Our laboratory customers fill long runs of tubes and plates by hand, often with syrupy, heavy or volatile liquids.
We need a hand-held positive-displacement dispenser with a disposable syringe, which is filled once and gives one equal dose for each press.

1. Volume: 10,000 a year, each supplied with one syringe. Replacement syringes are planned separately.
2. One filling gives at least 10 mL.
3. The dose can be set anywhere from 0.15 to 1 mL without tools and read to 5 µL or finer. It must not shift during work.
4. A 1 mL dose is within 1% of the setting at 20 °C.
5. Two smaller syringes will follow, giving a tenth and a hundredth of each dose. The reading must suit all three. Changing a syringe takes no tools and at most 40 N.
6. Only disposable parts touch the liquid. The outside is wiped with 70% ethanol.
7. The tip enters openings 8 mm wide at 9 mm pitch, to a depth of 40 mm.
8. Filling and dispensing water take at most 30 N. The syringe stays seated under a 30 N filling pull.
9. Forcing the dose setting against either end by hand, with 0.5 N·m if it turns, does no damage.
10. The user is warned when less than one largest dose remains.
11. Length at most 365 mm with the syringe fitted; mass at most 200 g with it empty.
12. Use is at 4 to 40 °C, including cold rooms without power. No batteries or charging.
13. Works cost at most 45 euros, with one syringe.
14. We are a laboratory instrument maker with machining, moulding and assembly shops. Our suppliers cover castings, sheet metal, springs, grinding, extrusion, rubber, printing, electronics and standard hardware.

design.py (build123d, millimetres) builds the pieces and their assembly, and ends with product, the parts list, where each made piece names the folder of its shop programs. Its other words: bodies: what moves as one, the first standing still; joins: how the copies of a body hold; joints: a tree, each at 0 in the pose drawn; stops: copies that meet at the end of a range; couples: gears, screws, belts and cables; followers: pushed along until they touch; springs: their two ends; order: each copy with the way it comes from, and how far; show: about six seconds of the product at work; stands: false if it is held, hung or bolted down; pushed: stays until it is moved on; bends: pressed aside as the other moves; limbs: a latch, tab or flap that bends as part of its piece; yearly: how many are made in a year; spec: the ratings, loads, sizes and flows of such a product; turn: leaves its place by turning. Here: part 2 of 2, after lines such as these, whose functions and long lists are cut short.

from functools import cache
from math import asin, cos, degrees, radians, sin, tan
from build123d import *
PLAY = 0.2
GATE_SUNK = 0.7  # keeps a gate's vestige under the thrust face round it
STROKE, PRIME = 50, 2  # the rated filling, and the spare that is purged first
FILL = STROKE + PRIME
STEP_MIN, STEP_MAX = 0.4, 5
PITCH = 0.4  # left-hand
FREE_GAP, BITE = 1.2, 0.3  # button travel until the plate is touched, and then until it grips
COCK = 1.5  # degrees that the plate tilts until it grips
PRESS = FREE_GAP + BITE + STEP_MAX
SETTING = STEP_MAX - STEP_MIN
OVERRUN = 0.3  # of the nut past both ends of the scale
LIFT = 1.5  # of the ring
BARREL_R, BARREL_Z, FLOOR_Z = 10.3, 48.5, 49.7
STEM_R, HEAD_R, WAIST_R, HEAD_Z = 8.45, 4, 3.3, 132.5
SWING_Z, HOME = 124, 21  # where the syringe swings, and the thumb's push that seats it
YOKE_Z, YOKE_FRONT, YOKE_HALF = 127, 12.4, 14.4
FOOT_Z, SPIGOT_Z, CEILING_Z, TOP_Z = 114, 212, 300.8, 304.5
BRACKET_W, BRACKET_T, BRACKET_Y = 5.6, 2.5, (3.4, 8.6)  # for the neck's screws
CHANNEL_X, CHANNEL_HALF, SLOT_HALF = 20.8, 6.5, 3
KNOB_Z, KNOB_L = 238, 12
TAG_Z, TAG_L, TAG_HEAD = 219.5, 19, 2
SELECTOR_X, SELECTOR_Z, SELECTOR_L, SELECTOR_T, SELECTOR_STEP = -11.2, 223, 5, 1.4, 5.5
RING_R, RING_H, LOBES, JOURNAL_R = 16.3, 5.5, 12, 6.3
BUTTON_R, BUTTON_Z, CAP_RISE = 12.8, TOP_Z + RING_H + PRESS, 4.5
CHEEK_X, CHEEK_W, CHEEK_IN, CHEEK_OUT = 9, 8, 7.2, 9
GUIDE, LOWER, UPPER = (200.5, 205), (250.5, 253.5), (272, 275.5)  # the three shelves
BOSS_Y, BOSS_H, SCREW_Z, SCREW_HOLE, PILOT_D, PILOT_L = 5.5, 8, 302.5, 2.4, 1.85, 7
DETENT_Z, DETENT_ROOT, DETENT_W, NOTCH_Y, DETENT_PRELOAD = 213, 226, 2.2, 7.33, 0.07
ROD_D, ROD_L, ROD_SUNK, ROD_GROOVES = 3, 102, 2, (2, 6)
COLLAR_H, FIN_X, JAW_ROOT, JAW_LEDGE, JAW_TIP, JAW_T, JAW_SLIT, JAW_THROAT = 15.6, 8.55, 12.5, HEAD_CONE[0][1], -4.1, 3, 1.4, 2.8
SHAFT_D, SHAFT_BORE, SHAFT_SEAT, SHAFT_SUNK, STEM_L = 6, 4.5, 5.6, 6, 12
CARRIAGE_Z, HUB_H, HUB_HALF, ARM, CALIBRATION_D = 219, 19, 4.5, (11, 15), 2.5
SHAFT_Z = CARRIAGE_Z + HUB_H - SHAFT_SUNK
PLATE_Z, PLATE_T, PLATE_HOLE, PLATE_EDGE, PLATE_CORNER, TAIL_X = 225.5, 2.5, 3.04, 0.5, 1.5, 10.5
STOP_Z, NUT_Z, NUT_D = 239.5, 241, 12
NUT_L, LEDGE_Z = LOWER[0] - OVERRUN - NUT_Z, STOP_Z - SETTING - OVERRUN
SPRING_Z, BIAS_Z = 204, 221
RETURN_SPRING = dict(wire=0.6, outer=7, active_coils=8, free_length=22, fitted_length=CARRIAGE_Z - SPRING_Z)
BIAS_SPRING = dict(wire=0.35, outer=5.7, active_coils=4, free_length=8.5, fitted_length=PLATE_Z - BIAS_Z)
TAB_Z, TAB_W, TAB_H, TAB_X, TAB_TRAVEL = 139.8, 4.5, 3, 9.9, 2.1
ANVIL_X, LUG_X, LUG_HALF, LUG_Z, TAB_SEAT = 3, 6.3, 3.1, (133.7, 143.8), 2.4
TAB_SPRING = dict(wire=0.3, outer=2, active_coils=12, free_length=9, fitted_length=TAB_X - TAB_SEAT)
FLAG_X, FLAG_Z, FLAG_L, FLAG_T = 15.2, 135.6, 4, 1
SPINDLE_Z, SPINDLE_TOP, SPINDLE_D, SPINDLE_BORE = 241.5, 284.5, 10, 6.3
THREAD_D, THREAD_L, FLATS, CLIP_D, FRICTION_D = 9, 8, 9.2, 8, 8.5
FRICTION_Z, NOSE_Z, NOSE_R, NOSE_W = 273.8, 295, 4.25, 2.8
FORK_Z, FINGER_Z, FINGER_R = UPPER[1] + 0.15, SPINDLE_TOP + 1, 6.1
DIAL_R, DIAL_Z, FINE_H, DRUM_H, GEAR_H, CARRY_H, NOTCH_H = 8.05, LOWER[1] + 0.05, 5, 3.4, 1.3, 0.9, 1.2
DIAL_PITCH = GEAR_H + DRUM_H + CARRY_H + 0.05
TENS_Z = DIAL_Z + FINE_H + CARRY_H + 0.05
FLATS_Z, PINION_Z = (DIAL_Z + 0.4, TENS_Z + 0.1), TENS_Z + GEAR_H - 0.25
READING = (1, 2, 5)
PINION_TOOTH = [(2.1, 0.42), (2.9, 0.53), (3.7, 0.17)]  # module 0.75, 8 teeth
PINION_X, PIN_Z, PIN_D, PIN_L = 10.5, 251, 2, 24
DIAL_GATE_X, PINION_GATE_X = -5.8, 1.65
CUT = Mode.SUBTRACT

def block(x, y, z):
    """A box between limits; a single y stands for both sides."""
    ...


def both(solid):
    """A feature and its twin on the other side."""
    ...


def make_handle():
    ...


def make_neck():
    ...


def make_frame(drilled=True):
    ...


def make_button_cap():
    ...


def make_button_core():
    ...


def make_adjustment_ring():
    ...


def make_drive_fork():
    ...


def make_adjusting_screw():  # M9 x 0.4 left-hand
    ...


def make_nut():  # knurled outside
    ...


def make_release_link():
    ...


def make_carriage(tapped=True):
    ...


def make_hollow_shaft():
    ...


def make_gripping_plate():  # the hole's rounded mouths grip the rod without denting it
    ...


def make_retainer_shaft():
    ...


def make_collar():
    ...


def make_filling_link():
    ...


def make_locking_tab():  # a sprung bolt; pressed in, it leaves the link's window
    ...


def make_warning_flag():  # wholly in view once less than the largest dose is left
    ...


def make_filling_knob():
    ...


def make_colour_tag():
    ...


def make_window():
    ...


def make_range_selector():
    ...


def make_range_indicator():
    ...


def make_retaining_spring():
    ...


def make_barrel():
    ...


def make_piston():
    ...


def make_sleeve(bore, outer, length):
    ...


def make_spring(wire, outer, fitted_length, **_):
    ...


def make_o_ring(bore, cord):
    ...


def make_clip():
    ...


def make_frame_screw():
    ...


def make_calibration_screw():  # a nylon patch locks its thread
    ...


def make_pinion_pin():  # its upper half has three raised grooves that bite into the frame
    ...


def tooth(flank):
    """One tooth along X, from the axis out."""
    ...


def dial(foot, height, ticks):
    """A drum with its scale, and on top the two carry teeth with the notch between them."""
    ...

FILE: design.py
def make_fine_dial():
    with BuildPart() as fine:
        add(dial(0, FINE_H, [(50, 2.6), (10, 3.4)]))
        with Locations(showing(READING[2]).inverse()):  # slips over the screw's flats
            add(both(block((-2.5, 2.5), (FLATS / 2 + 0.02, 5.5), (0, FINE_H + CARRY_H))))
    return fine.part


def make_number_dial():
    return dial(GEAR_H, DRUM_H, [(10, 1.6)])


def make_carry_pinion():  # every other tooth is long, and locks on the drum
    with BuildPart() as pinion:
        with BuildSketch():
            Circle(2.2)
        extrude(amount=-DIAL_PITCH)
        for start, length in (0, 1.8), (45, 2.9):
            with BuildSketch():
                with PolarLocations(0, 4, start):
                    add(tooth(PINION_TOOTH))
            extrude(amount=-length)
        Hole((PIN_D + PLAY) / 2)
        with Locations((PINION_GATE_X, 0, -DIAL_PITCH)):  # gate pocket
            Box(2, 1.4, 2 * GATE_SUNK, mode=CUT)
    return pinion.part


def on_wall(x, z):
    """The place of a piece that lies on the front or the back: its Z points outward, its X up."""
    return Plane((x, 0, z), x_dir=(0, 0, 1), z_dir=(x, 0, 0)).location


def showing(digit):
    return Rot(0, 0, 36 * digit + 18)


if __name__ == "__main__":
    number_dial, pinion, frame_screw = make_number_dial(), make_carry_pinion(), make_frame_screw()
    assembly = Compound(children=[
        Pos(0, 0, 0) * make_handle(),  # Handle-1
        Pos(0, 0, 0) * make_neck(),  # Neck-1
        Pos(0, 0, 0) * make_frame(),  # Frame-1
        *[Pos(CHEEK_X, y, SCREW_Z) * frame_screw for y in (BOSS_Y, -BOSS_Y)],  # Frame screw
        *[Pos(CHEEK_X, y, GUIDE[0] - BRACKET_T) * Rot(180, 0, 0) * frame_screw for y in (BOSS_Y, -BOSS_Y)],  # Neck screw
        Pos(0, 0, BUTTON_Z + CAP_RISE) * make_button_cap(),  # Button cap-1
        Pos(0, 0, BUTTON_Z) * make_button_core(),  # Button core-1
        Pos(0, 0, SHAFT_Z) * make_hollow_shaft(),  # Hollow shaft-1
        Pos(0, 0, CARRIAGE_Z) * make_carriage(),  # Carriage-1
        Pos(TAIL_X, 0, PLATE_Z + PLATE_T + FREE_GAP + 6) * make_calibration_screw(),  # Calibration screw-1
        Pos(0, 0, STOP_Z - 0.75) * make_o_ring(SHAFT_D, 1.5),  # Damper-1
        Pos(0, 0, PLATE_Z) * make_gripping_plate(),  # Gripping plate-1
        Pos(0, 0, BIAS_Z) * make_spring(**BIAS_SPRING),  # Bias spring-1
        Pos(0, 0, SPRING_Z) * make_spring(**RETURN_SPRING),  # Return spring-1
        Pos(0, 0, SPRING_Z - 0.5) * make_sleeve(3.2, 7, 0.5),  # Washer-1
        Pos(0, 0, SPRING_Z - 1.3) * make_o_ring(ROD_D, 1),  # Brake ring-1
        Pos(0, 0, TOP_Z) * make_adjustment_ring(),  # Adjustment ring-1
        Pos(0, 0, FORK_Z) * make_drive_fork(),  # Drive fork-1
        Pos(0, 0, SPINDLE_Z) * make_adjusting_screw(),  # Adjusting screw-1
        Pos(0, 0, FRICTION_Z) * make_o_ring(FRICTION_D, 1),  # Friction ring-1
        Pos(0, 0, UPPER[0] - 1) * make_clip(),  # Clip-1
        Pos(0, 0, NUT_Z) * make_nut(),  # Nut-1
        Pos(0, 0, STOP_Z) * make_release_link(),  # Release link-1
        Pos(0, 0, DIAL_Z) * showing(READING[2]) * make_fine_dial(),  # Fine dial-1
        *[Pos(0, 0, TENS_Z + i * DIAL_PITCH) * showing(READING[1 - i]) * number_dial for i in (0, 1)],  # Number dial
        *[Pos(PINION_X, 0, PINION_Z + i * DIAL_PITCH) * pinion for i in (0, 1)],  # Carry pinion
        Pos(PINION_X, 0, PIN_Z) * make_pinion_pin(),  # Pinion pin-1
        Pos(0, 0, 0) * make_window(),  # Window-1
        Pos(0, 0, 0) * make_range_indicator(),  # Range indicator-1
        on_wall(SELECTOR_X - 0.1, SELECTOR_Z) * make_range_selector(),  # Range selector-1
        on_wall(CHANNEL_X + 0.1, KNOB_Z) * make_filling_knob(),  # Filling knob-1
        on_wall(CHANNEL_X, TAG_Z) * make_colour_tag(),  # Colour tag-1
        Pos(0, 0, 0) * make_filling_link(),  # Filling link-1
        on_wall(FLAG_X, FLAG_Z) * make_warning_flag(),  # Warning flag-1
        on_wall(TAB_X, TAB_Z) * make_locking_tab(),  # Locking tab-1
        on_wall(TAB_SEAT, TAB_Z) * make_spring(**TAB_SPRING),  # Tab spring-1
        Pos(0, 0, HEAD_Z) * make_collar(),  # Collar-1
        Pos(0, 0, HEAD_Z + ROD_SUNK) * make_retainer_shaft(),  # Retainer shaft-1
        Pos(0, 0, YOKE_Z) * make_retaining_spring(),  # Retaining spring-1
        Pos(0, 0, 0) * make_barrel(),  # Barrel-1
        Pos(0, 0, FLOOR_Z) * make_piston(),  # Piston-1
    ])

POM, WHITE, BLACK, BRIGHT = "acetal (POM)", "#efeeee plastic", "#171717 plastic", "stainless steel"
MADE = [
    ("Handle", "PVDF", "#35476b plastic"), ("Neck", "PVDF", WHITE), ("Frame", "PBT-GF30", BLACK),
    ("Button cap", POM, WHITE), ("Button core", POM, WHITE), ("Hollow shaft", "stainless steel 304", BRIGHT), ("Carriage", POM, BLACK),
    ("Gripping plate", "stainless steel 420", BRIGHT), ("Bias spring", "stainless spring steel 301", BRIGHT), ("Return spring", "stainless spring steel 301", BRIGHT),
    ("Adjustment ring", POM, BLACK), ("Drive fork", POM, BLACK), ("Adjusting screw", "stainless steel 303", BRIGHT), ("Nut", "brass C360", "brass"),
    ("Release link", "PBT-GF30", BLACK), ("Fine dial", POM, WHITE), ("Number dial", POM, WHITE), ("Carry pinion", "PA6", BLACK),
    ("Window", "PC", "clear"), ("Range indicator", POM, WHITE), ("Range selector", POM, "#9aa0a6 plastic"),
    ("Filling knob", POM, BLACK), ("Colour tag", "PP", "#ecd020 plastic"), ("Filling link", POM, BLACK), ("Warning flag", "PP", "#c8201e plastic"),
    ("Locking tab", POM, WHITE), ("Tab spring", "stainless spring steel 301", BRIGHT), ("Collar", POM, WHITE), ("Retainer shaft", "stainless steel 420", BRIGHT),
    ("Retaining spring", "stainless spring steel 301", BRIGHT), ("Barrel", "PP medical", "clear"), ("Piston", "HDPE", "#e4e2e6 plastic")]
BOUGHT = {"Frame screw": "TAPPING 2.2x8", "Neck screw": "TAPPING 2.2x8", "Calibration screw": "ISO4026 M2.5x6", "Pinion pin": "half-length grooved pin ISO 8745 2 x 24",
          "Clip": "DIN6799 8", "Washer": "ISO7089 M3", "Damper": "ORING 6x1.5", "Brake ring": "ORING 3x1", "Friction ring": "ORING 8.5x1"}
PIECES = {name: {"folder": name.lower().replace(" ", "_"), "material": material, "finish": finish} for name, material, finish in MADE}
PIECES |= {name: {"bought": size} for name, size in BOUGHT.items()}
for small in "Frame screw", "Neck screw", "Calibration screw", "Pinion pin", "Clip", "Washer":
    PIECES[small]["finish"] = BRIGHT
PIECES["Retaining spring"]["flexible"] = True
# both threads are left-handed
PIECES["Adjusting screw"]["threads"] = [{"male": True, "d": THREAD_D, "pitch": PITCH, "from": [0, 0, 0], "to": [0, 0, THREAD_L]}]
PIECES["Nut"]["threads"] = [{"male": False, "d": THREAD_D, "pitch": PITCH, "from": [0, 0, 0], "to": [0, 0, NUT_L]}]
ABOVE, BELOW, FRONT, REAR = [0, 0, 1], [0, 0, -1], [-1, 0, 0], [1, 0, 0]
SIDES = {"far": 1, "near": -1}
TURNS, PAST = (round(360 * travel / PITCH) for travel in (SETTING, OVERRUN))
RING_RIM, KNOB_RIBS = [0, -RING_R, TOP_Z + 3], [CHANNEL_X + 3.5, 0, KNOB_Z + 3]
COUPLING = [["Retaining spring-1", "Barrel-1"], ["Neck-1", "Barrel-1"], ["Collar-1", "Piston-1"]]
DRAG = [["Piston-1", "Barrel-1"], ["Brake ring-1", "Retainer shaft-1"]]


def joint(name, kind, on, moves, z, x=0, **more):
    return {"name": name, "type": kind, "on": on, "moves": moves, "at": [x, 0, z], "axis": ABOVE, **more}


def limb(name, copy, z, x, y, root, tip, angle, reach=1.9, half=3.9):
    """An upright finger that springs outward along Y (along X where y is 0), or inward if the angle is negative."""
    dx, dy = (half, reach) if y else (reach, half)
    way = 1 if (y or -x) * (root - tip) * angle > 0 else -1
    return {"name": name, "of": copy, "box": list(zip((x - dx, x + dx), (y - dy, y + dy), sorted((root, tip)))),
            "at": [x, y, z + root], "axis": [way, 0, 0] if y else [0, way, 0], "range": [0, abs(angle)]}


def act(name, moved, grip, at, by, curve):
    return {"act": name, "joint": moved, "from": curve[0][0], "to": curve[-1][0], "grip": grip, "at": at, "hold": "Handle-1", "by": by, "curve": curve, "source": "worked"}


def put(copy, way, travel):
    return {"put": [copy], "from": way, "travel": travel}


def group(name, first, *steps):
    return {"group": name, "steps": [{"put": [first]}, *steps]}


product = {
    "name": "Manual repetitive positive-displacement dispenser",
    "yearly": 10000,
    "stands": False,
    "pieces": PIECES,
    "bodies": {
        "housing": ["Handle-1"],
        "spindle": ["Adjusting screw-1", "Friction ring-1", "Clip-1", "Fine dial-1", "Drive fork-1"],
        "ring": ["Adjustment ring-1"],
        "nut": ["Nut-1", "Release link-1"],
        "button": ["Button cap-1", "Button core-1", "Hollow shaft-1", "Carriage-1", "Calibration screw-1", "Damper-1"],
        "plate": ["Gripping plate-1"],
        "retainer": ["Retainer shaft-1", "Collar-1", "Filling link-1", "Tab spring-1", "Warning flag-1", "Filling knob-1"],
        "tab": ["Locking tab-1"], "tag": ["Colour tag-1"],
        "barrel": ["Barrel-1"], "piston": ["Piston-1"],
        "selector": ["Range selector-1", "Range indicator-1"],
        "first pinion": ["Carry pinion-1"], "tens dial": ["Number dial-1"], "second pinion": ["Carry pinion-2"], "hundreds dial": ["Number dial-2"]},
    "joins": [
        ["Neck-1", "Handle-1", "press"], ["Pinion pin-1", "Frame-1", "press"], ["Retaining spring-1", "Neck-1", "snap"],
        ["Drive fork-1", "Adjusting screw-1", "press"], ["Release link-1", "Nut-1", "overmould"], ["Hollow shaft-1", "Carriage-1", "press"],
        ["Button core-1", "Hollow shaft-1", "snap"], ["Button cap-1", "Button core-1", "snap"], ["Collar-1", "Retainer shaft-1", "overmould"],
        ["Warning flag-1", "Filling link-1", "snap"], ["Filling knob-1", "Filling link-1", "snap"], ["Range selector-1", "Range indicator-1", "snap"]],
    "joints": [
        # pushed down, the ring turns idly; lifted at any angle, its ridged dogs turn it into mesh
        joint("lift", "slide", "spindle", "ring", TOP_Z, range=[0, LIFT], holds_by=["far finger", "Adjustment ring-1"]),
        joint("volume", "hinge", "housing", "spindle", FRICTION_Z, range=[-TURNS - PAST, PAST], after={"lift": LIFT}, holds_by=["Friction ring-1", "Frame-1"]),
        joint("setting", "slide", "housing", "nut", NUT_Z, range=[-SETTING - OVERRUN, OVERRUN]),
        # the button works at any filling, and the cocked plate takes the retainer down with it and slips back
        joint("press", "slide", "nut", "button", STOP_Z, range=[-PRESS, 0], after={"fill": FILL}),
        joint("grip", "turn-slide", "nut", "plate", PLATE_Z + PLATE_T / 2, about=[0, 1, 0], range={"slide": [FREE_GAP - PRESS, 0], "turn": [0, COCK]}),
        joint("fill", "slide", "housing", "retainer", SPRING_Z, range=[0, FILL], holds_by=["Brake ring-1", "Retainer shaft-1"]),
        joint("unlatch", "slide", "retainer", "tab", TAB_Z, TAB_X, axis=FRONT, range=[0, TAB_TRAVEL]),
        joint("tag", "slide", "housing", "tag", TAG_Z, CHANNEL_X, range=[0, FILL], after={"fill": FILL}, comes_out=True, holds_by=["tag catch", "Handle-1"]),
        joint("syringe", "turn-slide", "housing", "barrel", SWING_Z, axis=REAR, about=[0, -1, 0], range={"slide": [0, HOME], "turn": [0, 90]},
              after={"syringe.slide": HOME}, comes_out=True, holds_by=["Neck-1", "Barrel-1"]),
        joint("stroke", "slide", "barrel", "piston", FLOOR_Z, range=[0, FILL], holds_by=["Piston-1", "Barrel-1"]),
        joint("range", "slide", "housing", "selector", SELECTOR_Z, SELECTOR_X, range=[-2 * SELECTOR_STEP, 0], holds_by=["far detent", "Frame-1"]),
        joint("first carry", "hinge", "housing", "first pinion", TENS_Z, PINION_X),
        joint("tens", "hinge", "housing", "tens dial", TENS_Z),
        joint("second carry", "hinge", "housing", "second pinion", TENS_Z + DIAL_PITCH, PINION_X),
        joint("hundreds", "hinge", "housing", "hundreds dial", TENS_Z + DIAL_PITCH)],
    "stops": [
        {"joint": "lift", "at": 0, "between": ["Adjustment ring-1", "Handle-1"]}, {"joint": "lift", "at": LIFT, "between": ["Adjustment ring-1", "far finger"]},
        {"joint": "setting", "at": OVERRUN, "between": ["Nut-1", "Frame-1"]}, {"joint": "setting", "at": -SETTING - OVERRUN, "between": ["Release link-1", "Frame-1"]},
        {"joint": "press", "at": 0, "between": ["Damper-1", "Release link-1"]}, {"joint": "press", "at": -PRESS, "between": ["Button core-1", "Adjustment ring-1"]},
        {"joint": "fill", "at": 0, "between": ["Piston-1", "Barrel-1"]}, {"joint": "fill", "at": FILL, "between": ["Filling knob-1", "Handle-1"]},
        {"joint": "unlatch", "at": 0, "between": ["far prong", "Collar-1"]}, {"joint": "unlatch", "at": TAB_TRAVEL, "between": ["far prong", "Collar-1"]},
        {"joint": "tag", "at": 0, "between": ["Colour tag-1", "Handle-1"]},
        {"joint": "range", "at": 0, "between": ["Range selector-1", "Handle-1"]}, {"joint": "range", "at": -2 * SELECTOR_STEP, "between": ["Range selector-1", "Handle-1"]}],
    "couples": [
        {"follows": "setting", "drive": "volume", "ratio": PITCH / 360, "between": ["Nut-1", "Adjusting screw-1"], "left": True},
        {"follows": "stroke", "drive": "fill", "ratio": 1, "between": ["Piston-1", "Collar-1"]}],  # a snap coupling with no gearing
    "followers": [
        {"joint": "grip.slide", "between": ["Gripping plate-1", "Calibration screw-1", "Release link-1"], "toward": 1},
        *[{"joint": f"{side} {name}", "between": [f"{side} {name}", copy], "toward": -1}
          for name, copy in (("jaw", "Piston-1"), ("finger", "Adjustment ring-1"), ("detent", "Frame-1")) for side in SIDES],
        {"joint": "tag catch", "between": ["tag catch", "Handle-1"], "toward": -1},
        {"joint": "first carry", "between": ["Carry pinion-1", "Fine dial-1"], "pushed": True},
        {"joint": "tens", "between": ["Number dial-1", "Carry pinion-1"], "pushed": True},
        {"joint": "second carry", "between": ["Carry pinion-2", "Number dial-1"], "pushed": True},
        {"joint": "hundreds", "between": ["Number dial-2", "Carry pinion-2"], "pushed": True}],
    "limbs": [
        *[each for side, y in SIDES.items() for each in (
            limb(f"{side} jaw", "Collar-1", HEAD_Z, 0, 5.4 * y, JAW_ROOT - 0.7, JAW_TIP - 1, 2.4, 2.65, 2.95),
            {"name": f"{side} prong", "of": "Locking tab-1", "box": [[-2, -2 * y - 1, -6], [2, -2 * y + 1, -0.1]], "at": [TAB_X, 1.8 * y, TAB_Z], "axis": [0, 0, y], "range": [0, 7]},
            limb(f"{side} finger", "Drive fork-1", FORK_Z, 0, FINGER_R * y, FINGER_Z - FORK_Z + 0.1, 25, 6.5, 2, 2.6),
            limb(f"{side} detent", "Range indicator-1", 0, -7.2, 5.7 * y, DETENT_ROOT - 0.1, DETENT_Z - 2, -3.5))],
        {"name": "tag catch", "of": "Colour tag-1", "box": [[0.1, -6, -1], [TAG_L, 6, 2]], "at": [CHANNEL_X + 0.5, 0, TAG_Z], "axis": [0, 1, 0], "range": [0, 2.4]}],
    "bends": [["Retaining spring-1", "Barrel-1"]],
    "springs": [
        {"copy": "Return spring-1", "from": ["housing", [0, 0, SPRING_Z]], "to": ["button", [0, 0, CARRIAGE_Z]]},
        {"copy": "Bias spring-1", "from": ["button", [0, 0, BIAS_Z]], "to": ["plate", [0, 0, PLATE_Z]]},
        {"copy": "Tab spring-1", "from": ["retainer", [TAB_SEAT, 0, TAB_Z]], "to": ["tab", [TAB_X, 0, TAB_Z]]}],
    "order": [
        {"put": ["Frame-1"]}, put("Carry pinion-1", FRONT, 25), put("Carry pinion-2", FRONT, 25), put("Pinion pin-1", ABOVE, 55),
        put("Fine dial-1", FRONT, 25), put("Number dial-1", FRONT, 25), put("Number dial-2", FRONT, 25),
        group("stop", "Nut-1", put("Release link-1", BELOW, 15)), put("@stop", FRONT, 30),  # the link is moulded on
        group("screw", "Adjusting screw-1", put("Friction ring-1", ABOVE, 15), put("Drive fork-1", ABOVE, 15)),
        put("@screw", ABOVE, 65), put("Clip-1", FRONT, 20),  # the last of the way is screwed into the nut
        {"put": ["Brake ring-1"], "path": [[0, 0, 8], [-20, 0, 0]]}, {"put": ["Washer-1"], "path": [[0, 0, 8], [-20, 0, 0]]},
        group("carriage", "Carriage-1", put("Calibration screw-1", ABOVE, 12)), put("@carriage", FRONT, 30), put("Damper-1", FRONT, 20),
        put("Hollow shaft-1", ABOVE, 75),  # pressed against an anvil in the carriage's empty mouth
        put("Return spring-1", FRONT, 20), put("Bias spring-1", REAR, 25), put("Gripping plate-1", REAR, 25),
        group("retainer", "Retainer shaft-1", put("Collar-1", BELOW, 15), put("Tab spring-1", REAR, 15), put("Locking tab-1", REAR, 15)),  # the collar is moulded on
        put("@retainer", BELOW, 45), put("Filling link-1", REAR, 15),
        put("Neck-1", BELOW, 90), {"put": ["Neck screw-1", "Neck screw-2"], "from": BELOW, "travel": 95}, put("Warning flag-1", REAR, 12),
        group("shell", "Handle-1", *[{"put": [copy], "path": [[5, 0, 0], [0, 0, -100]]} for copy in ("Window-1", "Range indicator-1")]),
        put("@shell", ABOVE, 130), {"put": ["Frame screw-1", "Frame screw-2"], "from": ABOVE, "travel": 25}, put("Range selector-1", FRONT, 12),
        {"put": ["Colour tag-1"], "path": [[0, 0, TAG_L], [10, 0, 0]]}, put("Filling knob-1", REAR, 12),
        put("Adjustment ring-1", ABOVE, 30),
        group("button", "Button core-1", put("Button cap-1", ABOVE, 10)), put("@button", ABOVE, 20),
        put("Retaining spring-1", REAR, 40),
        group("syringe", "Barrel-1", put("Piston-1", ABOVE, 120)),
        put("@syringe", REAR, 35)],
    "show": [
        {"move": {"fill": FILL}, "seconds": 1.1}, {"move": {"fill": STROKE}, "seconds": 0.2},
        *[step for n in (1, 2, 3) for step in (
            {"move": {"press": STEP_MAX - PRESS, "grip.turn": COCK}, "seconds": 0.1},
            {"move": {"press": -PRESS, "fill": STROKE - n * STEP_MAX}, "seconds": 0.4},
            {"move": {"press": 0, "grip.turn": 0}, "seconds": 0.4})],
        {"move": {"lift": LIFT}, "seconds": 0.3}, {"move": {"volume": -900}, "seconds": 1.5}, {"move": {"lift": 0}, "seconds": 0.3}],
    "spec": {
        "size": [56, 33, 330], "wetted": ["Barrel-1", "Piston-1"], "meets": ["water", "ethanol"], "range_c": [4, 40],
        "loads": [{"joint": "press", "newtons": 30}, {"joint": "fill", "newtons": 30}, {"joint": "volume", "newton_metres": 0.5}],
        "work": [{"drive": "fill", "by": "finger", "out": "stroke", "travel": FILL, "newtons": 16},
                 {"drive": "volume", "by": "finger", "out": "setting", "travel": SETTING}],
        "flows": [{"of": "water", "bar": 1.2, "in": [0, 0, 0.5], "out": [5, 0, FLOOR_Z + 2], "open": {"fill": STROKE}, "bore": 0.7}],
        "acts": [
            act("swing syringe in", "syringe.turn", "Barrel-1", [0, 0, 65], ["weight"], [[90, -0.1], [0, 0]]),
            act("press syringe home", "syringe.slide", "Barrel-1", [BARREL_R, 0, 105], COUPLING, [[HOME, 0], [9.2, 0], [8, 22], [7.3, 19], [5.5, 30], [3, 31], [1, 16], [0, 18]]),
            act("select range", "range", "Range selector-1", [SELECTOR_X - 2, 0, SELECTOR_Z], [["Range indicator-1", "Frame-1"]],
                [[0, 1.2], [-0.5, 5], [-1, 0.7], [-4.7, 0.7], [-5, -2], [-SELECTOR_STEP, 1.2], [-6, 5], [-6.5, 0.7], [-10.2, 0.7], [-10.5, -2], [-2 * SELECTOR_STEP, 0]]),
            act("lift ring", "lift", "Adjustment ring-1", RING_RIM, [["Drive fork-1", "Adjustment ring-1"]], [[0, 0.1], [0.55, 4.5], [0.8, 0.9], [1.3, -1], [LIFT, 0.1]]),
            act("volume dial", "volume", "Adjustment ring-1", RING_RIM, [["Friction ring-1", "Frame-1"], ["Nut-1", "Adjusting screw-1"], "Return spring-1"],
                [[0, 50], [-10, 45], [-TURNS, 45]]),
            act("lock ring", "lift", "Adjustment ring-1", RING_RIM, [["Drive fork-1", "Adjustment ring-1"]], [[LIFT, 0.1], [1, 4.5], [0.8, 0.9], [0.3, -1], [0, 0.1]]),
            act("fill syringe", "fill", "Filling knob-1", KNOB_RIBS, [*DRAG, "suction"], [[0, 19], [1, 18], [FILL, 18]]),
            act("dispense", "press", "Button cap-1", [0, 0, BUTTON_Z + CAP_RISE + 9], ["Return spring-1", *DRAG, "back pressure"],
                [[0, 3.7], [STEP_MAX - PRESS, 5.4], [-1.7, 24], [-PRESS, 27]]),
            act("purge syringe", "fill", "Filling knob-1", KNOB_RIBS, [*DRAG, "back pressure"], [[FILL, 19], [FILL - 1, 18], [0, 18]]),
            act("unseat syringe", "syringe.slide", "Barrel-1", [-BARREL_R, 0, 105], COUPLING, [[0, 18], [1, 31], [2, 33], [4, 27], [6, 18], [7.3, 17], [9, -2], [9.2, 0], [HOME, 0]]),
            act("swing syringe out", "syringe.turn", "Barrel-1", [0, 0, 65], ["weight"], [[0, 0], [90, 0.1]])]},
}
